**Kick-off: four-wheeled inspection robot for substations**

A grid operator wants a driverless four-wheeled robot that patrols its outdoor substations, reads gauges and takes thermal pictures. Its own crews run and repair the fleet. We plan 200 a year.

**Where it works**
- It finds its own way, passes 750 mm gates and turns round in a 1.2 m aisle.
- It stays under 1.2 m high, whatever the cameras are doing.
- It drives at 1 m/s on the level, climbs 20 degree ramps and stands on them with the power off.
- Standing water and cable covers 80 mm high must pass under its body.
- Weather protection is IP54.

**What it carries**
- A zoom camera and a thermal camera, up to 1 kg together, at least 0.8 m above the ground.
- They see all round without unwinding, and from 20 degrees below level to straight overhead.

**Energy**
- Five hours of patrol on one charge.
- The 48 V charging stations are already installed. Two spring contacts, 52 mm apart and 160 mm above the ground, stand on arms that project 100 mm and meet the robot from behind with 20 A. Crews also charge by cable.

**Abuse and people**
- It takes 900 N upward on one wheel at a kerb, a 200 N push on the camera head and a 300 N slap on the emergency stop.
- Technicians walk the same paths. It slows near them, and stops at the button or at a touch.

**Upkeep**
- Whole robot under 100 kg; nothing that one person must lift over 25 kg.
- Battery, wheel drive and camera can each be changed on site with hand tools, without stripping the others.

It is a mid-priced product: cost counts, but a cheap part that sends a crew out is no saving.

We have machining, sheet metal, welding, assembly and paint in house. Regular suppliers cover castings, forgings, extrusions, mouldings, formed plastics, rubber, gears, springs, electronics and standard parts.

The designer's answer:

## Wheels that turn in a 1.2 m aisle

**1. Size the drive at the 100 kg limit.** On a 20 degree ramp the pull is 100 × 9.81 × sin 20 = 336 N. If the lower two wheels do all the work on 150 mm radius, each needs 25 N m, or about 27 with rolling resistance.

**2. Skid steering.** Steered front wheels with 40 degrees of lock on a 460 mm wheelbase put the outer wheel on a radius of at least 460 / sin 40 = 716 mm, a 1.43 m circle. That loses. Four driven, unsteered wheels turn on the spot in about 1.02 m over the tyre corners.

**3. Short and wide: wheelbase 460, track 580.** Each wheel carries 245 N; at a friction of 0.8 it resists sideways with 196 N. Turning takes 196 × 230 / 290 = 155 N per wheel, or 23 N m. With the two dimensions swapped it would take 37 N m.

**4. Rigid axles and foam-filled 300 × 100 tyres.** Suspension would add joints that the crews must maintain. The price is that one wheel can hang on uneven ground.

## Drives that leave room for the battery

**5. Upright motors on right-angle gearboxes.** An in-line unit would reach about 180 mm inward and take the battery's place. Upright, the motors stand between tub and wheel, and the tub can hold a pack 200 mm wide. Each motor gives 0.64 N m × 50 × 0.92 = 29 N m.

**6. Separate wheel bearings.** Each 42CrMo4 axle runs in two 6205 bearings in an aluminium housing. The wheel's middle plane lies only 2.5 mm outside the outer bearing's, so kerb shocks bypass the gearbox.

**7. Spring brakes of 0.7 × 50 = 35 N m a wheel** hold the ramp. Stronger ones would be worse. With the rear wheels about to lift, the front pair brakes with 2 × 35 / 0.15 = 467 N; an 80 kg robot with its weight about 0.32 m up tips down a 20 degree ramp at 80 × 9.81 × cos 20 × 0.23 / 0.32 = 530 N. That margin is thin, as gearbox losses add to the braking: a ramp stop must be tested on the longer wheelbase asked for below.

## A tub that is frame and enclosure in one

**8. Folded 3 mm 5052 sheet, welded.** A profile frame would need a second skin for IP54. Drive brackets bolt on from outside, into 8 mm pads behind the sheet. At a kerb, 900 N × 165 mm = 149 N m pulls on the bracket. If the lowest two M6 bolts held it alone, 62 mm below the bracket's top edge, each would see 1.2 kN, against about 9 kN at yield.

**9. Battery.** I budget 280 W for patrol. A 48 V, 35 Ah lithium iron phosphate pack holds 1,680 Wh, which is 6 h, and weighs 18.5 kg. It slides in from the front on acetal rails onto a drawer connector. Drawn out too far, it would drop off the rails. A nylon strap, held under the left rail and hooked to the pack's handle, stops it about 200 mm out, with its middle still 24 mm behind the rails' front ends. The model shows the strap unhooked, folded on the floor.

**10. Covers of 3 mm vacuum-formed ASA.** At 200 a year, injection tools for panels this large are hard to repay. An aluminium shelf backs the deck under the stop button. A 300 N slap bends it with 11.3 N m; across its hole, 102 × 3 mm remain, so it sees 74 MPa, against at least 160 at yield.

## A camera head that holds its aim

**11. One camera each side of a pan and tilt box.** The pair balances, and each camera has a closed housing of its own. A welded 50 × 80 × 4 tube carries the head, with the tilt axis at 940 mm.

**12. Worm drives.** A spur gear train would need a brake on each axis. A single-start worm with a 4.5 degree lead locks itself if friction stays above 0.08. Behind it are a 2:1 belt and a NEMA 17 stepper.

| Axis | Needs | Has |
|---|---|---|
| Wheels | 27 N m on the ramp, 28 to turn on a 0.55 m wheelbase | 29 N m rated, 50 peak |
| Pan | about 1 N m, by estimate, to start the head on a ramp | 5 N m |
| Tilt | 1 N m, for 5 kg at 20 mm off the axis | 6 N m |

A 200 N push on the outer side of a camera turns the pan with 200 × 0.19 = 38 N m. On the wheel's 31.4 mm radius that is 1.2 kN of worm thrust; the thrust bearing is rated at 2.6 kN static. The same push at the head's top loads the upper pan bearing with 200 × 195 / 34 = 1.15 kN, and on a raised camera's corner with 1.5 kN, against about 2.6 kN static.

## Cables through turning joints

Motor leads rise through sealed grommets in the tray. Head cables climb inside the pedestal tube, unplug at two sockets in its wall, and cross a 15 mm slip ring with power, Ethernet and RS-485. The camera leads run through the hollow tilt shaft. Both charging inlets have their own diode and fuse, so neither makes the other live.

## Making 200 a year

- **Laser-cut and bent 5052:** tub and bulkheads, which are then welded; tray, bridge. Flat patterns need no tools.
- **Turned:** axles, bearing housings, neck, head shafts.
- **Extruded 6063, then milled:** drive brackets, head frame, camera tubes.
- **Sand-cast A356, machined:** rims. A loose ring lets the tyre on.
- **Vacuum-formed ASA:** deck, bands, cowls, pedestal. The cowls and pedestal have at least 3 degrees of draft, and the bands' end holes are slots for heat growth.
- **Moulded PC-ABS:** switch box.
- **Bought:** gear motors, lidar, range sensors, computer, battery, tyres, bearings, slip ring, worm wheels.

## Order of assembly and repair

1. Weld the tub and paint it; fit the rails, with the battery's strap under the left one.
2. Build four drive modules and bolt them on from outside.
3. Fit charging contacts, power plate and switch box.
4. Fit the tray with its electronics, the pedestal core and the bridge; wire them.
5. Fit the deck, lidar, side bands, battery, doors and cowls.
6. Build the head on the bench, then bolt it on and plug it in.
7. Close the pedestal, fit the wheels, test the stop circuit and brakes.

A drive comes off after its wheel, by six bolts and the drop sensor's plug, but the motor's three leads end on the tray: the deck must be raised to unplug them, and their grommet sealed again. The battery comes out after four cowl screws, the cowl's leads and six door screws; its strap is unhooked last.

## Check against the brief

- **Finding its way, reading gauges:** not shown. Lidar, inertial sensor and cameras are aboard; the software must be written and tried in a substation.
- **Gate 750 mm:** met, 680 over the tyres. Bumpers round them have 35 mm a side, driving error included.
- **Aisle 1.2 m:** met as drawn, 1.02. On a 0.55 m wheelbase the tyre corners need 2 × √(0.425² + 0.34²) = 1.09, which leaves the bumpers 55 mm a side.
- **Height 1.2 m:** met, 1.07 with a camera housing on its corner.
- **Speed 1 m/s:** met by calculation, 1.18 on the level; rated torque ends at 0.94.
- **Ramp 20 degrees, driving and parked:** met by calculation at 100 kg.
- **Passing 80 mm:** met; the brackets are lowest, at 100.
- **IP54:** to be tested. Fans draw filtered air through the electronics bay.
- **Cameras:** met; 0.56 kg for the pair, of 1 kg allowed, axis at 940 mm, endless pan, 30 degrees down to 90 up. That the worms lock under vibration is to be tested.
- **Five hours:** 6 h calculated with a new pack; to be tested on patrol. Worn to 80 %, it gives 4.8 h, so it must be replaced before it falls below 84 %, or be made larger.
- **Charging:** by dock and by cable, each behind a 25 A fuse for the 20 A. The contacts sit 71 mm ahead of the rear bumper's edge, within the arms' reach of 100. The voltage is open: the pack charges at 55 V, and the operator must tell us whether the 48 V stations give that.
- **Kerb and slap:** bracket bolts and stop shelf hold by calculation; the welded tub is to be tested.
- **Push of 200 N:** the head's bearings hold by calculation and the worm wheel's teeth are to be tested, but stability is missed. With the brakes on, an 80 kg robot starts to tip at 80 × 9.81 × 0.23 / 1.01 = 179 N at the head's top, and sooner at a raised camera. For a push there, 1.07 m up, the wheelbase must grow to at least 2 × 200 × 1.07 / (80 × 9.81) = 0.55 m. A turn then takes 196 × 0.275 / 0.29 × 0.15 = 28 N m a wheel, near the rated 29, so the margin on top must be worked out against aisle and turning torque.
- **People:** partly met. Button and bumper edges stop it, but the tyres stand outside the edges. Bumpers and edges must reach round the tyres, as low as the 80 mm cable covers allow, still pass gate and aisle, and keep clear of the dock's arms and of the beams of drop and rear range sensors; that they meet a foot before a tyre does is to be tested. The slow-down watch has one channel and is not a certified safety function. It must become one, with two channels and safety-rated sensors, which will cost more.
- **Mass under 100 kg:** 80 by budget, but it may come nearer 92. To be weighed.
- **Lift under 25 kg:** met, 18.5. The strap stops the pack while the rails still carry it. The crew must take its weight before unhooking the strap, and hook it to the next pack.
- **Separate repairs:** met for battery and camera, which comes out with its window plate after eight lid screws and its plugs; partly for a drive, whose leads end under the deck. These leads need sealed plugs below the tray, where room must be found. Times to be tested. The right camera housing breathes, and its drying pad must be renewed.
- **Cost:** not costed; parts and working hours must be priced for 200 a year before release.

I have yet to draw these changes into the model that follows. Wheelbase, bumpers, slow-down watch, motor plugs, charging voltage and pricing hold up its release.

design.py (build123d, millimetres) builds the pieces and their assembly, and ends with product, the parts list, where each made piece names the folder of its shop programs. Its other words: bodies: what moves as one, the first standing still; joins: how the copies of a body hold; joints: a tree, each at 0 in the pose drawn; couples: gears, screws, belts and cables; rolls: how it runs on the floor; cables: drawn only; order: each copy with the way it comes from, and how far; show: about six seconds of the product at work; along: threaded on before the wire is fixed; yearly: how many are made in a year; spec: the ratings, loads, sizes and flows of such a product; drives: what moves each axis; tools: tool points with their payload. Part 1 of 6:

FILE: design.py
import functools
import math

from build123d import *


# ---------------------------------------------------------------- axes
WHEELBASE, TRACK, TYRE_D, TYRE_W = 460, 580, 300, 100
AXLE_X, AXLE_Z = WHEELBASE / 2, TYRE_D / 2
WHEEL_TURN = {-1: 2, 1: -4}
PAN_X, TILT_Z, TILT_DOWN = 93, 940, 25

# ---------------------------------------------------------------- covers
SKIN = 3
DECK_Z, DECK_SLOPE = 504, 3.5
DECK_SECTION = [(90, 0, 40), (168, -17, 50), (203, -51, 30), (205, -77, 0)]  # half width, height, corner radius
BODY_HALF, DECK_EDGE = DECK_SECTION[-1][:2]
SEAM = {-1: 305, 1: 327}  # where the cowls begin, at the sides
SEAM_SWEEP, SEAM_GAP = 13, 0.6
HUMP_X, HUMP_BASE, HUMP_TOP, HUMP_H, HUMP_R = -19, 230, 172, -29, 14
BAND_Y, BAND_LAP, BAND_KNEE, BAND_KNEE_R, BAND_BEVEL, BAND_CREASE, BAND_LIP = 200, 8, -57, 28, 55, 6, 13
SILL_Z, ARCH_Z, ARCH_TOP, ARCH_BASE = 318, 351, 80, 220
NOSE = {-1: 400, 1: 432}
NOSE_SWEEP, COWL_TAPER, COWL_DRAFT, COWL_R, COWL_Z, COWL_CHIN = 10, 11, 4, 12, 241, 14
BROW_DROP, BROW_RAKE, BROW_SWEEP, SHOULDER_RAKE = {-1: 36, 1: 68}, 37, {-1: 13, 1: 17}, {-1: 8, 1: 30}
BUMPER_OUT, BUMPER_Z, BUMPER_R, BUMPER_HALF = 20, (245, 283), 9, 203
PLINTH_T, PLINTH_HALF, PLINTH_REAR, PLINTH_R, PLINTH_EDGE = 8, 76, 138, 28, 5
LIDAR_X, LIDAR_Z, LIDAR_D, LIDAR_H, LIDAR_BAND = -213, 510, 109, 75, (11, 61)
PEDESTAL = [(-86, 480, 0), (-26, 780, 22), (143, 813, 10), (143, 756, 10), (85, 738, 12), (76, 480, 0)]  # x, z, corner radius
PEDESTAL_HALF, PEDESTAL_R, PEDESTAL_DRAFT = 62, 7, 3
NICHE_Z, NICHE, NICHE_R, NICHE_DRAFT, NICHE_SCREWS = 652, (76, 122, 30), 12, 4, (-40, 40)
NECK_D = 70

# ---------------------------------------------------------------- wheels and drives (distances from the middle plane end in _Y)
BEAD_D, RIM_D, RIM_HALF, RIM_FLANGE, RIM_WALL = 216, 236, 44, 6, 5
HUB_D, HUB_BACK, DISH_DEPTH, SPOKE_T, SPOKES = 68, 28, 5, 9, 6
RIM_WINDOW = [(50, -13, 6), (82, -33, 7), (97, -22, 7), (100, 0, 30), (97, 22, 7), (82, 33, 7), (50, 13, 6)]
RING_BORE, LUG_TIP, LUG_BASE, LUG_SCREW_R = 219, 93, 27, 104
WHEEL_PCD, WHEEL_PILOT = 46, 25
BEAD_GRIP = (1, 0.5)  # how far the rim stretches the tyre, and how far each flange squeezes it
TREAD_PITCHES, TREAD_GROOVE, TREAD_DEPTH, TREAD_RIBS = 64, 3.5, 3, (-27, -9, 9, 27)
TUB_HALF, TUB_Z, TRAY_Z, SHEET, BEND_R = 125, 126, 352, 3, 4
BRACKET_W, BRACKET_H, BRACKET_T, BRACKET_SPAN = 120, 90, 12, (-50, 70)
BRACKET_BOLTS = [(x * (BRACKET_W - BRACKET_T) / 2, z) for x in (-1, 1) for z in (8, 33, 58)]
BRACKET_DOWELS, DOWEL, EYE_AT = [(x * (BRACKET_W - BRACKET_T) / 2, -6) for x in (-1, 1)], (6, 20), (-32, -66)
FLANGE_Y = TUB_HALF + BRACKET_H
GEARBOX, GEARBOX_PILOT, GEARBOX_PCD, GEARBOX_SHAFT, GEARBOX_OUT = 70, 50, 70, 14, 37  # spiral bevel cube, with a planetary stage in its neck
SERVO, SERVO_FROM, SERVO_TO, BRAKE_AT = 60, 78, 178, 69
HOUSING_D, HOUSING_L, HOUSING_FLANGE, HOUSING_T, HOUSING_PCD, HOUSING_SPIGOT, SPIGOT_RECESS = 64, 90, 96, 13, 80, 58, 5
B6205, B6805, B608, B30_8 = (25, 52, 15, 33.6), (25, 37, 7, 28.8), (8, 22, 7, 12.5), (8, 22, 11, 12.5)  # bore, outside, width, inner ring
SEAT_TIGHT, JOURNAL, RING_FLOAT = 0.02, 25.01, 0.2  # a bearing's housing is N7, the axle k5; the inboard outer ring stands off its shoulder
BEARING_Y = (FLANGE_Y + 9, FLANGE_Y + 65)
AXLE_Y, AXLE_FLANGE, AXLE_FLANGE_T, SEAL_LAND, AXLE_BORE_L = BEARING_Y[0] - 10, 60, 10, 35, 28
KM5 = (25, 38, 7)  # slotted nut M25 x 1.5
PAD_T, PAD_SIDE = 8, [(72, -15, 8), (72, 71, 20), (30, 190, 8)]  # half width, height over the axle, corner radius
PAD_WINDOWS = [(0, 26, 68, 54), (0, 132, 48, 76)]

# ---------------------------------------------------------------- chassis
TUB_LIP, TUB_SCREW_Y, TRAY_SCREW_X, FOOT_SCREW_X = 152, 140, (-285, -130, 105, 300), (-12, 25, 62)
TRAY_TOP, TRAY_LIP_Z, BAND_SCREW_X, BAND_SCREW_Z = TRAY_Z + SHEET, 386, (-288, 310, -70, 70), 374
BAND_HOLE, BAND_SLOT = 5, 7  # a band's middle screws fix it; its ends grow and shrink in slots under their screws' heads
HATCH, HATCH_AT, HATCH_LAP = (200, 56), (10, 256), 18
SWITCH_BOX_H, POD, POD_R, POD_DRAFT, BOX_FITTINGS = 64, (79, 48, 9), 4, 2, [(-64, 16), (-31, 22)]  # on the right side, between the wheels; the places and threads of the reset button and the charging socket
FOAM, FOAM_GAP, SPACER_D, SPACER_HOLE = 3, 2, 8, 7.6  # spacers, tight in the foam, keep each gasket squeezed by a third
WING_Z, WING_TOP, WING_FLANGE, COWL_SCREW_Z = 264, {-1: 408, 1: 436}, 32, {-1: (305, 392), 1: (305, 420)}
BATTERY, BATTERY_X = (400, 200, 190), -78
RAIL_W, RAIL_T, RAIL_LIP, RAIL_Y, RAIL_FROM, RAIL_STOP, RAIL_SCREW_X = 30, 12, 8, 92, -302, 10, (-285, -80, 90)
STRAP = (20, 1.5)  # the battery's strap; the left rail's front screw holds its end
BATTERY_Z = TUB_Z + SHEET + RAIL_T
BATTERY_SOCKET, SOCKET_DOWN, PLUG_L, PLUG_SCREW_Y, PLUG_FOOT, PLUG_WINDOW = (24, 60, 22), 40, 20, 38, 30, (16, 52)
BUFFER, BUFFER_Y = (20, 35), 80  # two rubber buffers on the door press the battery against its stops
DOOR_OPENING, DOOR_Z, DOOR_SCREWS = (206, 198), 237, [(y, z) for y in (-113.5, 113.5) for z in (150, 245, 324)]  # uneven: the door fits one way up only
DOOR_SIZE = (2 * TUB_HALF, 222)
KEEPER, KEEPER_X, KEEPER_Y, KEEPER_SCREW_X = (420, 14, 20), -90, 60, (-245, -40, 90)
REAR_DOOR_SIZE, REAR_DOOR_Z, REAR_OPENING, REAR_BAR = (240, 236), 354, (192, 192), 28
REAR_DOOR_HOLES = [*[(y, z) for y in (-109, 109) for z in (-107, -36, 36, 107)], (0, -107), (12, 107)]  # uneven: the door fits one way up only
DROP_AT, DROP_AIM, DROP_ROLL, DROP_FOOT, DROP_FLAP, DROP_W, DROP_T, DROP_HOLES = (9, -32), 35, 33, (-22, 24), 42, 46, 2, (-13.5, 13.5)  # each beam meets its tyre's track 410 beyond the axle
FAN, FAN_T, FAN_P, FAN_FILTER_T, FAN_AT = 60, 25, 50, 5, [(y, 404) for y in (-60, 60)]
GUTTER_Z, GUTTER_W, GUTTER_LIP, GUTTER_T = 440, 50, 12, 1.5
VENTS, VENT_SLOT, VENT_Z = [y * s for s in (-1, 1) for y in range(50, 131, 16)], (50, 7), 400
ROOF_GAP, SEAL_W, SEAL_FOOT, SEAL_SQUEEZE, FILTER = 12, 32, 12, 0.8, (104, 66, 3)
BAND_SEAL, BAND_SEAL_SQUEEZE = (1, 6), 1.1  # from and to, above the deck's edge
GROMMET, BULKHEAD_HOLE_Z, CHARGE_Z = 20, 400, 191
TRAY_HOLES = [*[(x * AXLE_X, y * (FLANGE_Y - BRACKET_T - GEARBOX / 2)) for x in (-1, 1) for y in (-1, 1)], *[(x, y) for x in (268, 300) for y in (-85, 85)]]
POWER_PLATE, POWER_X, POWER_POSTS, POWER_RISE = (184, 204, 8), 228, (164, 190), 15
BRIDGE_X, BRIDGE_HALF, BRIDGE_FOOT, BRIDGE_SCREW_Y = (-294, 150), 70, 30, 30
BRIDGE_SCREWS = [(x + 20, y) for x in BRIDGE_X for y in (-BRIDGE_SCREW_Y, BRIDGE_SCREW_Y)]
SHELF_LEG, SHELF_HOLE, SHELF_SCREW_Y, SHELF_SCREW_DOWN = 32, 38, 55, 22
BASE_BOARD, BASE_BOARD_X, BOARD_T, BOARD_EDGE, BOARD_RISE = (120, 110), 252, 1.6, 4.5, 10
CONTROLLER_PLUGS = {  # x, y, turn, ways
    "supply": (36, -46, 0, 2), "left drivers": (14, -48, 0, 3), "left head lamp": (-22, -48, 0, 2), "front sensors": (-39, -48, 0, 4), "head": (-52, 2.8, 90, 5), "computer": (-52, 24, 90, 3),
    "safety relay": (39, 48, 0, 4), "dock sense": (25, 48, 0, 2), "rear sensors": (-39, 48, 0, 4), "right drivers": (12, 48, 0, 3), "battery": (-3, 48, 0, 3), "right head lamp": (-22, 48, 0, 2),
    "left fan": (46, -7, 90, 2), "right fan": (46, 7, 90, 2), "left tail lamp": (46, -20, 90, 2), "right tail lamp": (46, 20, 90, 2)}
EAR, EAR_T = 12, 3
UNITS = {  # length, width, height, places (x, y, turn): on the tray, and on the power plate
    "Motor driver": (100, 54, 34, [(x * 190, y * 103, 0) for x in (-1, 1) for y in (-1, 1)]),
    "Computer": (170, 126, 56, [(-140, 0, 0)]), "Ethernet switch": (70, 54, 26, [(-76, -103, 0)]), "Radio": (70, 54, 26, [(-76, 103, 0)]),
    "Inertial sensor": (36, 36, 20, [(112, 0, 90)]), "Stop junction": (56, 28, 14, [(111, 82, 90)])}
JUNCTION_SOCKETS = [(-20, 7), (20, 7), (-20, -7), (20, -7), (0, -7), (0, 7)]  # the four brakes' switches, the safety relay, the stop button
POWER_UNITS = {
    "Converter 24 V": (52, 50, 30, [(-50, -60, 0)]), "Converter 12 V": (52, 50, 30, [(-50, 0, 0)]), "Converter 5 V": (52, 32, 22, [(-50, 45, 0)]),
    "Fuse block": (70, 40, 36, [(42, -66, 0)]), "Contactor": (42, 40, 58, [(12, 0, 90), (56, 0, 90)]), "Safety relay": (70, 24, 80, [(42, 50, 0)]),
    "Precharge resistor": (28, 14, 14, [(42, -94, 0)]), "Charge diode": (44, 30, 20, [(30, 80, 0), (-42, 80, 0)])}
DROP_SENSOR = (20, 32, 14)

# ---------------------------------------------------------------- fittings on the covers
CHARGE_BLOCK, CHARGE_BLOCK_Z, CHARGE_SCREWS = (56, 114, 46), (150, 230), [(y, z) for y in (-72, 72) for z in (166, 214)]  # depth, half widths
CONTACT_W, CONTACT_T, CONTACT_Y, CONTACT_TOP, CONTACT_FOOT, CONTACT_SCREW_Z = 24, 3, 26, 218, 26, (172, 210)
CHARGE_POCKET, CHARGE_CHANNEL, CONTACT_POST, REAR_SONAR = (84, 56, 46), (156, 20, 15), 20, (18, 24)
BRUSH = (64, 6, 28)
BONDING_AT = [(-101, 177), (-101, 194), (135, 283)]  # screws in the tub's sides, for the cables' screens
PLINTH_SCREWS = [(x, y) for x in (-270, -112, 110) for y in (-57, 57)]
PLINTH_END_HOLE = 7  # the plinth's middle screws fix it; its ends grow and shrink in wider holes
CUP_D, CUP_TOP_D, CUP_TOP, CUP_PCD = 146, 118, 520, 120
LIDAR_DOWELS, LIDAR_LEAD, CUP_NOTCH = 88, 95, 12
LIDAR_PIN, LIDAR_PIN_IN, DIAMOND_LAND, DIAMOND_W, DIAMOND_NECK = (4, 10), 6, 0.8, 3, (2.6, 0.8)  # one round pin and one diamond pin, pressed so far into the cup
STOP_X, ANTENNA_X, ANTENNA_Y, ANTENNA_L, ANTENNA_LEAN, ANTENNA_CAP = 270, 272, 139, 240, 8, 20
LAMP, LAMP_FROM, LAMP_DOWN = (153, 15, 5), 4, 12.5
EDGE, EDGE_FROM, EDGE_Z = (180, 14, 8), 2, 263.5  # the safety edges on the bumpers
PANEL, PANEL_Z, PANEL_T = [(8, 0, 6), (168, 0, 10), (168, 130, 10), (8, 157, 6)], 292, 1.5  # the inserts in the rear cowl's face
SONAR_AT = [(y, 335) for y in (-140, -50, 50, 140)]

# ---------------------------------------------------------------- pedestal core
CORE, CORE_WALL, CORE_X, FOOT_T, CAP_T, ARM_Z, ARM_T, ARM_SPAN, ARM_W = (50, 80), 4, 25, 12, 12, 762, 15, (-2, 130), 84
CAP_SCREWS, CORE_PORT_Z, SHELL_SCREW_Z = (26, 54), 400, (560, 700)
MAST_SOCKET_Y, MAST_SOCKET_Z = 9, 740  # M8 connectors
CORE_WAY, CORE_SEAL_T = (58, 86, 6), 12
NECK_TOP, NECK_PILOT, NECK_PCD, PAN_FLANGE, PAN_FLANGE_T = 823, 30, 42, 56, 14
PAN_DROP = 20  # the lower pan bearing stands so far down in the neck

# ---------------------------------------------------------------- head
HEAD, HEAD_Z, HEAD_R, HEAD_BROW_R, HEAD_WALL, HEAD_PLATE, HEAD_EDGE_R = (186, 136, 186), 826, 8, 35, 6, 6, 4
HEAD_SCREWS = [(-85, 8), (85, 8), (85, 178), (0, 178), (-77, 170)]
HEAD_DOWELS, HEAD_VENT, HEAD_BOSS = [(-84, 18), (11, 177)], (-55, -30), 8
GASKET, GASKET_GAP, LEAD_IN = 1, 0.8, (0.5, 1)  # lead-ins: for a fit, and for an O-ring
EDGE_BREAK = 0.3  # on cut edges that a hand meets, where the piece is not tumbled
SLEEVE_D, SLEEVE_SPIGOT, SLEEVE_FLANGE, SLEEVE_T, SLEEVE_PCD, SLEEVE_OUT, SLEEVE_IN = 46, 48, 68, 6, 60, 7, 22
MODULE, TEETH, WORM_D, WORM_L, WHEEL_FACE, WHEEL_L, BACKLASH = 1.25, 50, 16, 26, 12, 20, 0.04
GEAR_Z = SLEEVE_IN + WHEEL_L - WHEEL_FACE / 2  # the worm's height over the wall that carries it
CARRIER_HALF, CARRIER_FAR, CARRIER_LUG, CARRIER_Y, CARRIER_BACK, CARRIER_TOP, CARRIER_BORE = 33, 37, 10, (-62, -25), -51, 15, 19.5
RETAINER, RETAINER_BORE, RETAINER_SCREWS = ((-57, -25), (-20, 15)), 18, [(-51, 10), (-51, -14), (-30, -14)]
RING_PROUD, WORM_FLOAT = 0.2, 0.5  # the worm's thrust bearing stands proud at its least width too (ISO 492), for its retainer to clamp; the other one may slide so far each way
CARRIER_SCREWS, MOTOR_PLATE_SCREWS, READER_SCREWS, POST_AT = [(-28, -44), (28, -44), (0, -56.5)], [(-32, -26), (-56, -26), (-56, -6)], [(-8, -56.5), (8, -56.5)], (-28, -56)
CARRIER_PIVOT, CARRIER_HOLE = (-28, -56), 5.5  # the carrier is swung about its dowel until the backlash is right, then clamped
PULLEYS, BELT_TEETH, BELT_CENTRES, BELT_LEAN, PULLEY_X = (40, 20), 79, 48.58, 24, 41  # GT2
NEMA, NEMA_L, NEMA_P, NEMA_PILOT = 42.3, 40, 31, 22  # NEMA 17
ENCODER_D, ENCODER_L, KEY, KEYWAY, KEY_REACH, SHAFT_BORE, SLIP_BORE = 41, 8, (18, 8, 7), 8, 15.8, 14, 15  # key DIN 6885, tight in P9 keyways
TILT_END, COLLAR_D, CABLE_SLOT, DIMPLE = 90, 28.5, (-4, 24, 11), 2.2
STOP_R, STOP_ANGLES, STOP_POST, STOP_HUB, STOP_FINGER = 42, (-47.5, 107.5), 30, 42, 10  # met 3 degrees past each end of the range
WAVE = (25.3, 35, 0.4, 1.2)  # wave washer: bore, outside, sheet, and its height as fitted (2.1 when free)
PAN_WAVE = (31, 36.5, 0.6, 1)  # the same, under the upper pan bearing's outer ring (1.7 when free)
CORD, GLAND = 1.5, (1.2, 2)  # O-rings; the depth and width of their grooves
SCREW_CORD, SCREW_SQUEEZE = {3: 0.8, 4: 1, 6: 1.5}, 0.2  # the O-ring under a sealing screw's head, and the share by which the countersink squeezes it
BUNG, SHAFT_LEADS = (15.4, 10), [(4, -1.6, 3), (3.5, -1.6, -3), (3, 3.5, 0)]  # diameter, x and z of the supply, Ethernet and wiper leads in the tilt shaft
DESICCANT, DESICCANT_X = (50, 40, 8), 76
SPEAKER_VENT_X = 75  # a membrane vent in the right housing's wall toward the head evens the pressure on the speaker's cone
HEAD_BOARD, HEAD_BOARD_AT, HEAD_BOARD_RISE = (98, 54), (-29, 40), 8
HEAD_PLUGS = {  # x, y, turn, ways
    "slip ring": (-13, 9, 0, 5), "tilt encoder": (-13, 0, 0, 5), "pan encoder": (-13, -9, 0, 5), "pan motor": (-13, -18, 0, 4),
    "tilt motor": (-32, -13, 0, 4), "left camera": (-41, 6, 0, 2), "right camera": (-41, -3, 0, 2), "wiper": (-29, 6, 0, 5), "switch": (-30, -3, 0, 2)}
HEAD_SWITCH, HEAD_SWITCH_AT = (36, 30, 12), (60, 140)
CAMERA_Y, CAMERA_W, CAMERA_H, CAMERA_R, CAMERA_WALL, CAMERA_PAD, CAMERA_SPAN, LID_T = 134, 112, 96, 9, 3, 8, (-114, 118), 8
LID_SCREWS, CORNER_CUT, PURGE_X = (95, 79), 18, 100
HUB_FLANGE, HUB_T, HUB_SPIGOT, HUB_L, HUB_PCD = 58, 8, 36, 18, 46
WINDOW_D, WINDOW_T, WINDOW_Z, SPEAKER_D, PORT_AT = 52, 3, 10, 47, (28, -29)
SLED, SLED_T, SLED_Z, SLED_SCREWS, BLOCK_SCREWS = (80, 30, 24), 6, -20, [(-8, -37), (8, -37)], (30, 70)
HOOD_SPAN, HOOD_T, HOOD_TOP, HOOD_LOW, HOOD_SCREWS = (-118, -54), 1.5, 57, 24, [(-90, 36), (-66, 36)]

PITCH = {3: 0.5, 4: 0.7, 5: 0.8, 6: 1, 8: 1.25}
CLEAR = {3: 3.4, 4: 4.5, 5: 5.5, 6: 6.6, 8: 9}
CLINCH = {4: (7.9, 2, 5.4), 5: (8.7, 2, 6.4), 6: (11, 4, 8.7)}  # body, height, hole
UNC = 6.35  # 1/4-20

CENTRED, SUNK = (Align.CENTER, Align.CENTER, Align.MIN), (Align.CENTER, Align.CENTER, Align.MAX)
UP, DOWN, REAR, FRONT, RIGHT, LEFT = (0, 0, 1), (0, 0, -1), (1, 0, 0), (-1, 0, 0), (0, 1, 0), (0, -1, 0)
FLIP = Rot(180, 0, 0)
DECK = Location((0, 0, DECK_Z), (0, -DECK_SLOPE, 0))


def sin(a):
    return math.sin(math.radians(a))


def cos(a):
    return math.cos(math.radians(a))


def tan(a):
    return math.tan(math.radians(a))


def deck_z(x):
    return DECK_Z + x * tan(DECK_SLOPE)


def rounded(points):
    """A polygon of (x, y) or (x, y, corner radius)."""
    face = Face(Wire.make_polygon([(p[0], p[1], 0) for p in points]))
    for p in points:
        if len(p) > 2 and p[2] > 0:
            face = face.fillet_2d(p[2], [min(face.vertices(), key=lambda v: math.dist((v.X, v.Y), p[:2]))])
    return face if face.normal_at().Z > 0 else -face


def shifted(points, by):
    """The open polyline that runs parallel, by so much to its left; corner radii follow."""
    ways = [Vector(b[0] - a[0], b[1] - a[1]).normalized() for a, b in zip(points, points[1:])]
    out = []
    for p, a, b in zip(points, [ways[0], *ways], [*ways, ways[-1]]):
        move = Vector(-a.Y - b.Y, a.X + b.X) * (by / (1 + a.dot(b)))
        radius = p[2] - by * math.copysign(1, a.cross(b).Z) if len(p) > 2 and p[2] else 0
        out.append((p[0] + move.X, p[1] + move.Y, radius))
    return out


def strip(line, t):
    """The section of a bent sheet: it lies to the left of the line."""
    return rounded([*line, *shifted(line, t)[::-1]])


def chamfered(points):
    """A closed outline of (r, z) or (r, z, chamfer), with the chamfers cut."""
    out = []
    for before, p, after in zip(points[-1:] + points, points, points[1:] + points[:1]):
        out += [tuple(p[i] + (q[i] - p[i]) * p[2] / math.dist(p[:2], q[:2]) for i in (0, 1)) for q in (before, after)] if len(p) > 2 else [p]
    return out


def gland(d, z, bore=False):
    """An O-ring's groove in a shaft of that diameter, or in a bore, as points of a rising profile."""
    floor = d / 2 + (GLAND[0] if bore else -GLAND[0])
    return [(d / 2, z - GLAND[1] / 2), (floor, z - GLAND[1] / 2), (floor, z + GLAND[1] / 2), (d / 2, z + GLAND[1] / 2)]


def turned(profile):
    with BuildPart() as body:
        with BuildSketch(Plane.XZ):
            add(rounded(chamfered(profile)))
        revolve(axis=Axis.Z)
    return body.part


def facing(point, normal=(0, 0, 1), x=None):
    """A place on a face, with z pointing out of it."""
    return Plane(point, x_dir=x, z_dir=normal).location


def circle_of(d, count, z=0, first=45, way=1):
    return [facing((d / 2 * cos(first + 360 * k / count), d / 2 * sin(first + 360 * k / count), z), (0, 0, way)) for k in range(count)]


def corners(length, width, x=0, y=0):
    return [(x + a * length / 2, y + b * width / 2) for a in (-1, 1) for b in (-1, 1)]


def drilled(places, d, depth):
    with Locations(*places):
        Cylinder(d / 2, depth, align=SUNK, mode=Mode.SUBTRACT)


def tapped(places, d, depth):
    drilled(places, d, depth)
    drilled(places, d - PITCH[d], depth + 3 * PITCH[d])


def countersunk(places, d, depth):
    drilled(places, CLEAR[d], depth)
    with Locations(*places):
        Cone(d / 2, 1.12 * d, 0.62 * d, align=SUNK, mode=Mode.SUBTRACT)


def counterbored(places, d, depth, head, sunk):
    drilled(places, CLEAR[d], depth)
    drilled(places, head, sunk)


def lead_in(places, d, size=LEAD_IN[0]):
    """A chamfer at the mouth of a bore."""
    with Locations(*places):
        Cone(d / 2 - 0.1, d / 2 + size, size + 0.1, align=SUNK, mode=Mode.SUBTRACT)


def keyseat(place):
    """A shaft's seat for the 8 x 7 key; the place lies on the shaft's surface, with x along it."""
    with BuildSketch(Plane(place)) as seat:
        SlotOverall(KEY[0], KEY[1])
    extrude(seat.sketch, amount=-4, mode=Mode.SUBTRACT)


def keyway(width, reach, z0, z1):
    with Locations((0, 0, z0)):
        Box(reach, width, z1 - z0, align=(Align.MIN, Align.CENTER, Align.MIN), mode=Mode.SUBTRACT)


# ================================================================ the skin
def faceted(facets, radius, inset=0):
    """A convex body behind facets (point, outward normal), each with its mirror image in y, and all edges rounded."""
    core = Solid.make_box(1400, 1400, 1400, Plane((-700, -700, -300)))
    for point, normal in facets:
        for side in ((1, -1) if normal[1] else (1,)):
            n = Vector(normal[0], side * normal[1], normal[2]).normalized()
            core = core.split(Plane(Vector(point[0], side * point[1], point[2]) - n * radius, z_dir=n), Keep.BOTTOM)
    return core.offset_3d([], radius - inset, kind=Kind.ARC)


def seam_line(end, gap=0, half=BODY_HALF + 15):
    """The V between deck and cowl, in plan."""
    return [(end * (SEAM[end] + gap + (BODY_HALF - abs(y)) * tan(SEAM_SWEEP)), y) for y in (-half, 0, half)]


def deck_body(inset=0, below=0, length=900):
    """The deck's outer form, in its own sloping frame."""
    (y0, h0, _), (y1, h1, _) = DECK_SECTION[-2:]
    half = [*DECK_SECTION[:-1], (y1 + below * (y1 - y0) / (h0 - h1), h1 - below, 0)]
    with BuildPart() as body:
        with BuildSketch(Plane.YZ):
            add(rounded(shifted([(-y, h, r) for y, h, r in half[::-1]] + half, -inset)))
        extrude(amount=length / 2, both=True)
    return body.part


def hump(grow=0):
    """The notch in the deck's edge, along the deck and upward."""
    lean = (HUMP_BASE - HUMP_TOP) / 2
    line = [(HUMP_X - HUMP_BASE / 2 - 400, DECK_EDGE, 0), (HUMP_X - HUMP_BASE / 2, DECK_EDGE, HUMP_R), (HUMP_X - HUMP_BASE / 2 + lean, HUMP_H, HUMP_R)]
    return shifted(line + [(2 * HUMP_X - x, h, r) for x, h, r in line[::-1]], grow)


@functools.cache
def deck_shell():
    with BuildPart() as deck:
        add(deck_body(0, 10))
        add(deck_body(SKIN, 20), mode=Mode.SUBTRACT)
        with BuildSketch(Plane.XZ):
            add(rounded([*hump(), (hump()[-1][0], -150), (hump()[0][0], -150)]))
        extrude(amount=250, both=True, mode=Mode.SUBTRACT)
        with BuildSketch(Plane(DECK.inverse()).offset(DECK_Z)):
            add(rounded(seam_line(1, -SEAM_GAP) + seam_line(-1, -SEAM_GAP)[::-1]))
        extrude(amount=200, both=True, mode=Mode.INTERSECT)
    return deck.part


def band_edge():
    """The lower edge of the side band's flat face: a sill and two wheel arches."""
    return [(-420, SILL_Z), *[(x + dx, z) for x in (-AXLE_X, AXLE_X) for dx, z in ((-ARCH_BASE / 2, SILL_Z), (-ARCH_TOP / 2, ARCH_Z), (ARCH_TOP / 2, ARCH_Z), (ARCH_BASE / 2, SILL_Z))], (420, SILL_Z)]


def band_body(inset=0, depth=50):
    """The right side band's outer form: a flat face, a shoulder under the deck, and a bevel along the sill."""
    with BuildPart() as body:
        for y in (BAND_Y + 1, BAND_Y - depth):
            edge = shifted(band_edge(), (y - BAND_Y) / tan(BAND_BEVEL) + inset / sin(BAND_BEVEL))
            with BuildSketch(Plane.XZ.offset(-y)):
                add(rounded([*edge, (edge[-1][0], 600), (edge[0][0], 600)]))
        loft(ruled=True)
        with BuildSketch(Plane(DECK * Plane.YZ.location)):
            line = shifted([(BAND_Y, -300, 0), (BAND_Y, BAND_KNEE, BAND_KNEE_R), (BAND_Y - 80, BAND_KNEE + 80, 0)], inset)
            add(rounded([*line, (line[-1][0], -300)]))
        extrude(amount=500, both=True, mode=Mode.INTERSECT)
        fillet([e for e in body.faces().sort_by(Axis.Y)[-1].edges() if e.center().Z < ARCH_Z + 10], BAND_CREASE - inset)
    return body.part


def band_outline():
    """The trim line of the side band, seen from the side."""
    top = [(*tuple((DECK * Pos(x, 0, h)).position)[::2], r) for x, h, r in hump(BAND_LAP)]
    low = [(x, z, 8 * (0 < k < len(band_edge()) - 1)) for k, (x, z, _) in enumerate(shifted(band_edge(), -BAND_LIP / tan(BAND_BEVEL)))]
    with BuildSketch() as outline:
        add(rounded(low + top[::-1]))
        with Locations(((SEAM[1] - SEAM[-1]) / 2, 400)):
            Rectangle(SEAM[1] + SEAM[-1] - 2 * SEAM_GAP, 400, mode=Mode.INTERSECT)
    return outline.sketch


@functools.cache
def band_shell():
    with BuildPart() as band:
        add(band_body())
        add(band_body(SKIN, 55), mode=Mode.SUBTRACT)
        with BuildSketch(Plane.XZ):
            add(band_outline())
        extrude(amount=-250, mode=Mode.INTERSECT)
    return band.part


def cowl_facets(end):
    """The facets of a cowl, as (point, outward normal); end is -1 at the front and 1 at the rear."""
    seam, tip = SEAM[end], SEAM[end] + BODY_HALF * tan(SEAM_SWEEP)
    (_, _, _), (y1, h1, _), (y2, h2, _), _ = DECK_SECTION
    x1 = seam + (BODY_HALF - y1) * tan(SEAM_SWEEP)
    top, knee = deck_z(end * tip) + 3, deck_z(end * x1) + h1 + 3
    facets = {
        "top": ((tip, 0, top), (tan(COWL_DRAFT), (top - knee + (tip - x1) * tan(COWL_DRAFT)) / y1, 1)),
        "shoulder": ((seam, y2 + 1, deck_z(end * seam) + h2 + 1), (tan(SHOULDER_RAKE[end]), 1.1, 1)),
        "side": ((seam, BODY_HALF + 1, 0), (sin(COWL_TAPER), cos(COWL_TAPER), 0)),
        "brow": ((NOSE[end], 0, top - BROW_DROP[end]), (cos(BROW_RAKE), cos(BROW_RAKE) * tan(BROW_SWEEP[end]), sin(BROW_RAKE))),
        "face": ((NOSE[end], 0, 0), (cos(NOSE_SWEEP), sin(NOSE_SWEEP), 0)),
        "chin": ((seam, 0, COWL_Z), (sin(COWL_CHIN), 0, -cos(COWL_CHIN))),
        "back": ((seam - 45, 0, 0), (-1, 0, 0))}
    return {name: ((end * p[0], *p[1:]), (end * n[0], *n[1:])) for name, (p, n) in facets.items()}


@functools.cache
def cowl_body(end, inset=0):
    """A cowl's outer form, with the bumper that grows out of its lower edge."""
    nose, low, high = NOSE[end] + BUMPER_OUT, *BUMPER_Z
    bumper = [((nose, 0, 0), (cos(NOSE_SWEEP), sin(NOSE_SWEEP), 0)), ((nose, 0, high - 10), (sin(25), sin(25) * tan(NOSE_SWEEP), cos(25))),
              ((SEAM[end], BUMPER_HALF, 0), (sin(3), cos(3), 0)), ((SEAM[end], 0, low), (sin(3), 0, -cos(3))), ((SEAM[end] - 30, 0, 0), (-1, 0, 0))]
    with BuildPart() as body:
        add(faceted(cowl_facets(end).values(), COWL_R, inset))
        add(faceted([((end * p[0], *p[1:]), (end * n[0], *n[1:])) for p, n in bumper], BUMPER_R, inset))
    return body.part


@functools.cache
def cowl_shell(end):
    with BuildPart() as cowl:
        add(cowl_body(end))
        add(cowl_body(end, SKIN), mode=Mode.SUBTRACT)
        with BuildSketch():
            line = seam_line(end)
            add(rounded([*line, (end * 500, line[-1][1]), (end * 500, line[0][1])]))
        extrude(amount=600, mode=Mode.INTERSECT)
    return cowl.part


def pedestal_body(side, inset=0, beyond=0):
    """One half of the pedestal's outer form."""
    with BuildPart() as body:
        for y in (-beyond, PEDESTAL_HALF - inset):
            with BuildSketch(Plane.XZ.offset(-side * y)):
                add(rounded(shifted(PEDESTAL, -inset - y * tan(PEDESTAL_DRAFT))))
        loft(ruled=True)
        fillet([e for e in body.faces().sort_by(Axis((0, 0, 0), (0, side, 0)))[-1].edges() if e.center().Z > PEDESTAL[0][1] + 5], PEDESTAL_R - inset)
    return body.part


def niche_body(inset=0, beyond=0):
    """The tray behind the pedestal's opening, from its floor to its rim."""
    with BuildPart() as body:
        with BuildSketch(Plane.XY.offset(NICHE[2] + beyond)):
            grow = SKIN - inset + beyond * tan(NICHE_DRAFT)
            RectangleRounded(NICHE[0] + 2 * grow, NICHE[1] + 2 * grow, NICHE_R + grow)
        extrude(amount=inset - NICHE[2] - beyond, taper=NICHE_DRAFT)
        fillet(body.edges().group_by(Axis.Z)[0], PEDESTAL_R - inset)
    return body.part


def cowl_plane(end, name, side=1):
    (x, y, z), (a, b, c) = cowl_facets(end)[name]
    return Plane((x, side * y, z), z_dir=(a, side * b, c))


def on_cowl(end, name, start, way, side):
    """The place where a line meets a facet of the cowl."""
    plane = cowl_plane(end, name, side)
    return facing(plane.intersect(Axis(start, way)), plane.z_dir)


def cowl_screws(end):
    return [on_cowl(end, "side", (end * (SEAM[end] + WING_FLANGE - 11), 0, z), RIGHT, side) for side in (-1, 1) for z in COWL_SCREW_Z[end]]


def lamp_places(end):
    """The light strips lie along the top edge of the brow."""
    out = []
    for side in (-1, 1):
        brow, edge = cowl_plane(end, "brow", side), cowl_plane(end, "brow", side).intersect(cowl_plane(end, "top", side))
        along = edge.direction * math.copysign(1, side * edge.direction.Y)
        down = brow.z_dir.cross(along)
        down *= -math.copysign(1, down.Z)
        out.append(facing(Plane.XZ.intersect(edge) + along * (LAMP_FROM + LAMP[0] / 2) + down * LAMP_DOWN, brow.z_dir, along))
    return out


def sonar_places():
    return [on_cowl(-1, "face", (0, y, z), REAR, math.copysign(1, y)) for y, z in SONAR_AT]


def on_nose(end, side, along, z, out=0):
    """A place on a facet of the cowl's face, or so far out of it, with x along it from the middle."""
    way = (-end * sin(NOSE_SWEEP), side * cos(NOSE_SWEEP), 0)
    return facing(Vector(end * (NOSE[end] + out), 0, z) + Vector(way) * along, (end * cos(NOSE_SWEEP), side * sin(NOSE_SWEEP), 0), way)


def edge_places(end):
    return [on_nose(end, side, EDGE_FROM + EDGE[0] / 2, EDGE_Z, BUMPER_OUT) for side in (-1, 1)]


def antenna_places():
    (y0, h0, _), (y1, h1, _) = DECK_SECTION[:2]
    return [facing((ANTENNA_X, side * ANTENNA_Y, h0 + (h1 - h0) * (ANTENNA_Y - y0) / (y1 - y0)), (0, side * (h0 - h1), y1 - y0)) for side in (-1, 1)]


def on_deck(x, h=0):
    """How far along the deck's frame a point lies that stands over x."""
    return (x + h * sin(DECK_SLOPE)) / cos(DECK_SLOPE)


def core_and_lead_ways(top, depth, lead=GROMMET):
    """The openings that plinth, deck and bridge share."""
    with BuildSketch(Plane.XY.offset(top)) as ways:
        with Locations((on_deck(CORE_X), 0)):
            RectangleRounded(*CORE_WAY)
        with Locations((on_deck(LIDAR_X + LIDAR_LEAD), 0)):
            Circle(lead / 2)
    extrude(ways.sketch, amount=-depth, mode=Mode.SUBTRACT)


# ================================================================ covers
def make_deck():
    with BuildPart() as deck:
        add(deck_shell())
        core_and_lead_ways(1, 6)
        drilled([Pos(x, y) for x, y in PLINTH_SCREWS], 6.6, 5)
        drilled([Pos(STOP_X, 0)], 22.3, 5)  # for a 22 mm push button
        drilled(antenna_places(), 12.5, 5)
    return deck.part


def make_right_band():
    with BuildPart() as band:
        add(band_shell())
        drilled([facing((x, BAND_Y, BAND_SCREW_Z), RIGHT) for x in BAND_SCREW_X[2:]], BAND_HOLE, 5)
        with BuildSketch(Plane.XZ.offset(-BAND_Y)):
            with Locations(*[(x, BAND_SCREW_Z) for x in BAND_SCREW_X[:2]]):
                SlotOverall(BAND_SLOT, BAND_HOLE)
        extrude(amount=5, mode=Mode.SUBTRACT)
    return band.part


def make_left_band():
    with BuildPart() as band:
        add(mirror(make_right_band(), Plane.XZ, mode=Mode.PRIVATE))
    return band.part


def cowl(end):
    with BuildPart() as part:
        add(cowl_shell(end))
        drilled(cowl_screws(end), 5, 5)
        drilled(lamp_places(end), 6, 5)
        drilled(edge_places(end), 6, 5)
        if end < 0:
            drilled(sonar_places(), 18.5, 5)
    return part.part


def make_front_cowl():
    return cowl(-1)


def make_rear_cowl():
    return cowl(1)


def make_cowl_insert():
    with BuildPart() as insert:
        with BuildSketch():
            add(rounded(PANEL))
        extrude(amount=PANEL_T)
    return insert.part


def make_right_band_seal():
    """Sponge strip under the deck's right edge, before the band squeezes it; drawn in the deck's frame."""
    band = shifted([(BAND_Y, -150, 0), (BAND_Y, BAND_KNEE, BAND_KNEE_R), (BAND_Y - 80, BAND_KNEE + 80, 0)], BAND_SEAL_SQUEEZE)
    ends = [on_deck(end * (SEAM[end] - FOAM), DECK_EDGE + sum(BAND_SEAL) / 2) - end * 0.3 for end in (-1, 1)]
    with BuildPart() as seal:
        with BuildSketch(Plane.YZ.offset(ends[0])):
            add(rounded([*band, (BAND_Y + 20, band[-1][1]), (BAND_Y + 20, band[0][1])]))
        extrude(amount=ends[1] - ends[0])
        add(deck_body(SKIN, 20), mode=Mode.INTERSECT)
        with BuildSketch(Plane.XZ):
            add(rounded(hump(BAND_SEAL[0]) + hump(BAND_SEAL[1])[::-1]))
        extrude(amount=-250, mode=Mode.INTERSECT)
    return seal.part


def make_left_band_seal():
    with BuildPart() as seal:
        add(mirror(make_right_band_seal(), Plane.XZ, mode=Mode.PRIVATE))
    return seal.part


def cup_screws():
    """In the plinth's frame, on its top face."""
    return [Pos(on_deck(LIDAR_X, PLINTH_T), 0, PLINTH_T) * at for at in circle_of(CUP_PCD, 3, first=60)]


def make_plinth():
    front = on_deck(LIDAR_X) - PLINTH_HALF - 4
    with BuildPart() as plinth:
        with BuildSketch():
            with Locations(((front + PLINTH_REAR) / 2, 0)):
                RectangleRounded(PLINTH_REAR - front, 2 * PLINTH_HALF, PLINTH_R)
        extrude(amount=PLINTH_T)
        chamfer(plinth.edges().group_by(Axis.Z)[-1], PLINTH_EDGE - 2)
        core_and_lead_ways(PLINTH_T, PLINTH_T, GROMMET + 7)
        drilled([Pos(x, y, PLINTH_T) for x, y in PLINTH_SCREWS[2:4]], CLEAR[5], PLINTH_T)
        drilled([Pos(x, y, PLINTH_T) for x, y in PLINTH_SCREWS[:2] + PLINTH_SCREWS[4:]], PLINTH_END_HOLE, PLINTH_T)
        countersunk([at * Pos(0, 0, -PLINTH_T) * FLIP for at in cup_screws()], 4, PLINTH_T)
    return plinth.part


def make_core_seal():
    """Foam that fills the gap round the core, in plinth and deck."""
    with BuildPart() as seal:
        with BuildSketch():
            RectangleRounded(*[size + 2 * SEAL_SQUEEZE for size in CORE_WAY[:2]], CORE_WAY[2] + SEAL_SQUEEZE)
            RectangleRounded(*[size - 2 * SEAL_SQUEEZE for size in CORE], 1, mode=Mode.SUBTRACT)
        extrude(amount=CORE_SEAL_T)
    return seal.part


CUP_Z = deck_z(LIDAR_X) + PLINTH_T / cos(DECK_SLOPE)
CUP = Pos(LIDAR_X, 0, CUP_Z)
CUP_SEAT, CUP_H = LIDAR_Z - CUP_Z, CUP_TOP - CUP_Z
CUP_PROFILE = [(0, -6), (CUP_D / 2, -6), (CUP_D / 2, 6), (CUP_TOP_D / 2, CUP_H), (LIDAR_D / 2 + 0.5, CUP_H, 0.5), (LIDAR_D / 2 + 0.5, CUP_SEAT), (0, CUP_SEAT)]
LIDAR_SCREW = Pos(0, 0, CUP_SEAT - 4) * FLIP


def make_lidar_base():
    """A cup that levels the lidar on the sloping plinth."""
    with BuildPart() as cup:
        add(turned(CUP_PROFILE))
        split(bisect_by=Plane(Rot(0, -DECK_SLOPE, 0)))
        tapped([CUP.inverse() * DECK * at * FLIP for at in cup_screws()], 4, 9)
        drilled([LIDAR_SCREW], CLEAR[6], 5)
        drilled([LIDAR_SCREW * FLIP], 11, 20)
        with Locations((0, 0, CUP_SEAT)):
            Box(CUP_D, CUP_NOTCH, CUP_H, align=(Align.MIN, Align.CENTER, Align.MIN), mode=Mode.SUBTRACT)  # for the lead, and to drain the cup
        drilled([Pos(0, y * LIDAR_DOWELS / 2, CUP_SEAT) for y in (-1, 1)], LIDAR_PIN[0], LIDAR_PIN_IN)
    return cup.part


SHELL, NICHE_AT = DECK * Pos(0, 0, PLINTH_T + 0.3), facing((CORE_X + CORE[0] / 2, 0, NICHE_Z), REAR, RIGHT)
SHELL_SCREWS = [facing((CORE_X, side * PEDESTAL_HALF, z), (0, side, 0)) for side in (-1, 1) for z in SHELL_SCREW_Z]
NICHE_OPENING, NECK_OPENING = (NICHE[0] + 2 * SKIN + 1, NICHE[1] + 2 * SKIN + 1, NICHE_R + SKIN + 0.5), NECK_D + 1.5


def make_right_pedestal_shell():
    with BuildPart() as half:
        add(pedestal_body(1))
        add(pedestal_body(1, SKIN), mode=Mode.SUBTRACT)
        split(bisect_by=Plane(SHELL))
        split(bisect_by=Plane((0, 0.2, 0), z_dir=RIGHT))
        drilled([Pos(PAN_X, 0, NECK_TOP)], NECK_OPENING, 40)
        with BuildSketch(Plane(NICHE_AT)):
            RectangleRounded(*NICHE_OPENING)
        extrude(amount=50, mode=Mode.SUBTRACT)
        drilled(SHELL_SCREWS, 5, SKIN)
        add(SHELL.inverse() * half.part, mode=Mode.REPLACE)
    return half.part


def make_pedestal_niche():
    with BuildPart() as tray:
        add(niche_body())
        add(niche_body(SKIN), mode=Mode.SUBTRACT)
        drilled([Pos(0, y, SKIN) for y in NICHE_SCREWS], CLEAR[4], SKIN)
    return tray.part


def make_left_pedestal_shell():
    with BuildPart() as half:
        add(mirror(make_right_pedestal_shell(), Plane.XZ, mode=Mode.PRIVATE))
    return half.part


# ================================================================ wheels
RIM_BORE_R, DISH_Z = BEAD_D / 2 - RIM_WALL, RIM_HALF - DISH_DEPTH
RIM_PROFILE = [(WHEEL_PILOT / 2, HUB_BACK, 0.5), (HUB_D / 2, HUB_BACK), (HUB_D / 2 + 4, DISH_Z - SPOKE_T), (RIM_BORE_R - 2.5, DISH_Z - SPOKE_T, 3), (RIM_BORE_R, -RIM_HALF - RIM_FLANGE),
               (RIM_D / 2, -RIM_HALF - RIM_FLANGE, 1), (RIM_D / 2, -RIM_HALF, 1), (BEAD_D / 2, -RIM_HALF), (BEAD_D / 2, RIM_HALF, 0.5), (LUG_TIP + 4, RIM_HALF), (LUG_TIP - 8, DISH_Z),
               (HUB_D / 2 + 12, DISH_Z), (HUB_D / 2, RIM_HALF), (WHEEL_PILOT / 2, RIM_HALF, 0.5)]


def rim_windows():
    with BuildPart() as windows:
        with BuildSketch(Plane.XY.offset(RIM_HALF + 3)):
            with PolarLocations(0, SPOKES, 180 / SPOKES):
                add(rounded(RIM_WINDOW))
        extrude(amount=DISH_Z - SPOKE_T - RIM_HALF - 7, taper=2)
    return windows.part


def make_rim():
    with BuildPart() as rim:
        add(turned(RIM_PROFILE))
        add(rim_windows(), mode=Mode.SUBTRACT)
        drilled(circle_of(WHEEL_PCD, 6, RIM_HALF, 0), CLEAR[6], RIM_HALF - HUB_BACK)
        tapped(circle_of(2 * LUG_SCREW_R, SPOKES, RIM_HALF, 0), 4, 9.5)
    return rim.part


def make_bead_ring():
    """The rim's loose flange, which lets the tyre on."""
    with BuildPart() as ring:
        with BuildSketch() as face:
            Circle(RIM_D / 2)
            Circle(RING_BORE / 2, mode=Mode.SUBTRACT)
            with PolarLocations(0, SPOKES):
                add(rounded([(LUG_TIP, 0, 2), (RING_BORE / 2 + 1, -LUG_BASE / 2), (RING_BORE / 2 + 1, LUG_BASE / 2)]))
            fillet([v for v in face.vertices() if abs(math.hypot(v.X, v.Y) - RING_BORE / 2) < 0.01 and abs(v.Y) > 0.1], 10)
        extrude(amount=RIM_FLANGE)
        countersunk(circle_of(2 * LUG_SCREW_R, SPOKES, RIM_FLANGE, 0), 4, RIM_FLANGE)
    return ring.part


def tyre_body(sunk=0):
    r, w = TYRE_D / 2 - sunk, TYRE_W / 2
    side = [(BEAD_D / 2 - BEAD_GRIP[0], RIM_HALF + BEAD_GRIP[1], 0), (RIM_D / 2 + 1, RIM_HALF + BEAD_GRIP[1], 0), (RIM_D / 2 + 6, w, 6), (r - 3, w, 15), (r, w / 2, 80)]
    with BuildPart() as body:
        with BuildSketch(Plane.XZ):
            add(rounded(side + [(a, -b, c) for a, b, c in side[::-1]]))
        revolve(axis=Axis.Z)
    return body.part


def make_tyre():
    r, w = TYRE_D / 2, TYRE_W / 2
    with BuildPart() as tyre:
        add(tyre_body())
        with BuildSketch(Plane.XZ):
            with Locations(*[(r, z) for z in TREAD_RIBS]):
                Rectangle(2 * TREAD_DEPTH + 1, TREAD_GROOVE)
        revolve(axis=Axis.Z, mode=Mode.SUBTRACT)
        rows = [-w - 1, *TREAD_RIBS, w + 1]
        for k, (z0, z1) in enumerate(zip(rows, rows[1:])):
            deep = TREAD_DEPTH + (4 if k in (0, len(rows) - 2) else 0)
            with Locations((0, 0, z0)), PolarLocations(r, TREAD_PITCHES, 180 / TREAD_PITCHES * (k % 2) + 1):
                Box(2 * deep, TREAD_GROOVE, z1 - z0, align=CENTRED, mode=Mode.SUBTRACT)
    return tyre.part


AXLE_SEAT, AXLE_FACE = BEARING_Y[1] + B6205[2] - AXLE_Y, TRACK / 2 + HUB_BACK - AXLE_Y
AXLE_L, AXLE_RELIEF, AXLE_ROOM = TRACK / 2 + RIM_HALF - 1 - AXLE_Y, (8.5, 11.5, 22.6), AXLE_BORE_L + 8

AXLE_PROFILE = [(GEARBOX_SHAFT / 2, 0, 0.5), (JOURNAL / 2, 0, 1.2), (JOURNAL / 2, AXLE_RELIEF[0]), (AXLE_RELIEF[2] / 2, AXLE_RELIEF[0]), (AXLE_RELIEF[2] / 2, AXLE_RELIEF[1]), (JOURNAL / 2, AXLE_RELIEF[1]),
                (JOURNAL / 2, AXLE_SEAT), (SEAL_LAND / 2, AXLE_SEAT, 1.5), (SEAL_LAND / 2, AXLE_FACE - AXLE_FLANGE_T), (AXLE_FLANGE / 2, AXLE_FACE - AXLE_FLANGE_T, 0.5), (AXLE_FLANGE / 2, AXLE_FACE, 0.5),
                (WHEEL_PILOT / 2 - 0.03, AXLE_FACE), (WHEEL_PILOT / 2 - 0.03, AXLE_L, 1), (0, AXLE_L), (0, AXLE_ROOM), (GEARBOX_SHAFT / 2, AXLE_ROOM)]


def make_axle():
    with BuildPart() as axle:
        add(turned(AXLE_PROFILE))
        keyway(5, GEARBOX_SHAFT / 2 + 2.3, 0, AXLE_BORE_L)  # DIN 6885, 5 x 5
        drilled([facing((JOURNAL / 2, 0, AXLE_BORE_L), REAR)], 6, JOURNAL / 2)  # the keyway's tool runs out here
        drilled(circle_of(WHEEL_PCD, 6, AXLE_FACE, 0), 6, AXLE_FLANGE_T)
        tapped([Pos(0, 0, AXLE_L)], 4, 10)
    return axle.part


HOUSING_NOSE = SPIGOT_RECESS - 1.2  # the O-ring is squeezed under it
HOUSING_STEPS = (BEARING_Y[0] + B6205[2] + RING_FLOAT - FLANGE_Y, BEARING_Y[1] - FLANGE_Y)
HOUSING_SEAT = (B6205[1] - SEAT_TIGHT) / 2
HOUSING_PROFILE = [(HOUSING_SEAT, -HOUSING_NOSE, 0.5), (HOUSING_SPIGOT / 2 - 0.02, -HOUSING_NOSE, 0.3), (HOUSING_SPIGOT / 2 - 0.02, 0), (HOUSING_FLANGE / 2, 0, 0.5), (HOUSING_FLANGE / 2, HOUSING_T, 1),
                   (HOUSING_D / 2, HOUSING_T, 1), (HOUSING_D / 2, HOUSING_L, 1), (HOUSING_SEAT, HOUSING_L, 0.5), (HOUSING_SEAT, HOUSING_STEPS[1]), (23, HOUSING_STEPS[1]), (23, HOUSING_STEPS[0]), (HOUSING_SEAT, HOUSING_STEPS[0])]


def make_bearing_housing():
    with BuildPart() as housing:
        add(turned(HOUSING_PROFILE))
        drilled(circle_of(HOUSING_PCD, 4, HOUSING_T, 0), CLEAR[8], HOUSING_T)
    return housing.part


SPACER_L = BEARING_Y[1] - BEARING_Y[0] - B6205[2]
SPACER_PROFILE = [(12.6, 0, 0.5), (15.5, 0, 0.3), (15.5, SPACER_L, 0.3), (12.6, SPACER_L, 0.5)]


def make_bearing_spacer():
    with BuildPart() as spacer:
        add(turned(SPACER_PROFILE))
    return spacer.part


def on_leg(way, y, z, x=None):
    return facing((way * BRACKET_W / 2, y, z), (way, 0, 0), x)


def drop_foot(way):
    """Where a drop sensor's bracket stands on a leg: rolled, so that the beam leans outward."""
    return on_leg(way, *DROP_AT, (0, cos(DROP_ROLL), -sin(DROP_ROLL)))


def make_drive_bracket():
    """A length of channel: the gearbox stands inside it, the bearing housing outside."""
    with BuildPart() as bracket:
        with Locations((0, sum(BRACKET_SPAN) / 2, 0)):
            Box(BRACKET_W, BRACKET_SPAN[1] - BRACKET_SPAN[0], BRACKET_H, align=SUNK)
        with Locations((0, 0, -BRACKET_T)):
            Box(BRACKET_W - 2 * BRACKET_T, 200, BRACKET_H, align=SUNK, mode=Mode.SUBTRACT)
        drilled([Pos()], GEARBOX_PILOT, BRACKET_T)
        drilled([Pos()], HOUSING_SPIGOT, SPIGOT_RECESS)
        counterbored(circle_of(GEARBOX_PCD, 4), 5, BRACKET_T, 9.5, 5.5)
        drilled(circle_of(HOUSING_PCD, 4, first=0), 8, BRACKET_T)
        lead_in([Pos()], HOUSING_SPIGOT)
        lead_in([facing((0, 0, -BRACKET_T), DOWN)], GEARBOX_PILOT)
        drilled([Pos(x, y) for x, y in BRACKET_BOLTS], CLEAR[6], BRACKET_H)
        drilled([facing((x, y, -BRACKET_H), DOWN) for x, y in BRACKET_DOWELS], DOWEL[0], DOWEL[1] / 2)
        drilled([drop_foot(way) * Pos(x, 0) for way in (-1, 1) for x in DROP_HOLES], 4, BRACKET_T)
        drilled([on_leg(way, *EYE_AT) for way in (-1, 1)], 8, BRACKET_T)
    return bracket.part


def make_axle_pad():
    """Takes the drive's overhung load to the floor and up to the tray."""
    with BuildPart() as pad:
        with BuildSketch():
            add(rounded(PAD_SIDE + [(-x, y, r) for x, y, r in PAD_SIDE[::-1]]))
        extrude(amount=PAD_T)
        drilled([Pos(x, y, PAD_T) for x, y in BRACKET_BOLTS], CLINCH[6][2], PAD_T)
        drilled([Pos(x, y, PAD_T) for x, y in BRACKET_DOWELS], DOWEL[0] + 0.05, PAD_T)
        cut_out(Pos(0, 0, PAD_T), PAD_WINDOWS, PAD_T)
    return pad.part


DROP_SEAT = Location((DROP_FOOT[1], 0, 0), (0, -DROP_AIM, 0)) * Location((DROP_FLAP - DROP_SENSOR[1] / 2 - 2, 0, DROP_T), (0, 0, 90))


def make_drop_bracket():
    with BuildPart() as bracket:
        with BuildSketch(Plane.XZ):
            add(strip([(DROP_FOOT[0], 0, 0), (DROP_FOOT[1], 0, 2.5 * DROP_T), (DROP_FOOT[1] + DROP_FLAP * cos(DROP_AIM), DROP_FLAP * sin(DROP_AIM), 0)], DROP_T))
        extrude(amount=DROP_W / 2, both=True)
        drilled([Pos(x, 0, DROP_T) for x in DROP_HOLES], CLEAR[4], DROP_T)
        drilled([DROP_SEAT * at for at in ear_holes(DROP_SENSOR[0])], CLINCH[4][2], DROP_T)
    return bracket.part


# ================================================================ chassis
FLOOR_TOP, OUTER_R = TUB_Z + SHEET, BEND_R + SHEET
HATCH_SCREWS = [(x * (HATCH[0] - HATCH_LAP) / 2, y * (HATCH[1] - HATCH_LAP) / 2) for x in (-1, 0, 1) for y in (-1, 1)]
HATCH_OPENINGS = [(x * (HATCH[0] - HATCH_LAP) / 4, 0, (HATCH[0] - 3 * HATCH_LAP) / 2, HATCH[1] - HATCH_LAP) for x in (-1, 1)]
HATCHES = [facing((HATCH_AT[0], side * TUB_HALF, HATCH_AT[1]), (0, side, 0), REAR) for side in (-1, 1)]
RAIL_SCREWS = [facing((x, side * RAIL_Y, TUB_Z), DOWN) for side in (-1, 1) for x in RAIL_SCREW_X]
TRAY_SCREWS = [(x, side * TUB_SCREW_Y) for x in TRAY_SCREW_X for side in (-1, 1)]
FOOT_SCREWS = [(x, side * TUB_SCREW_Y) for x in FOOT_SCREW_X for side in (-1, 1)]
BONDING_SCREWS = [facing((x, side * TUB_HALF, z), (0, side, 0)) for x, z in BONDING_AT for side in (-1, 1)]
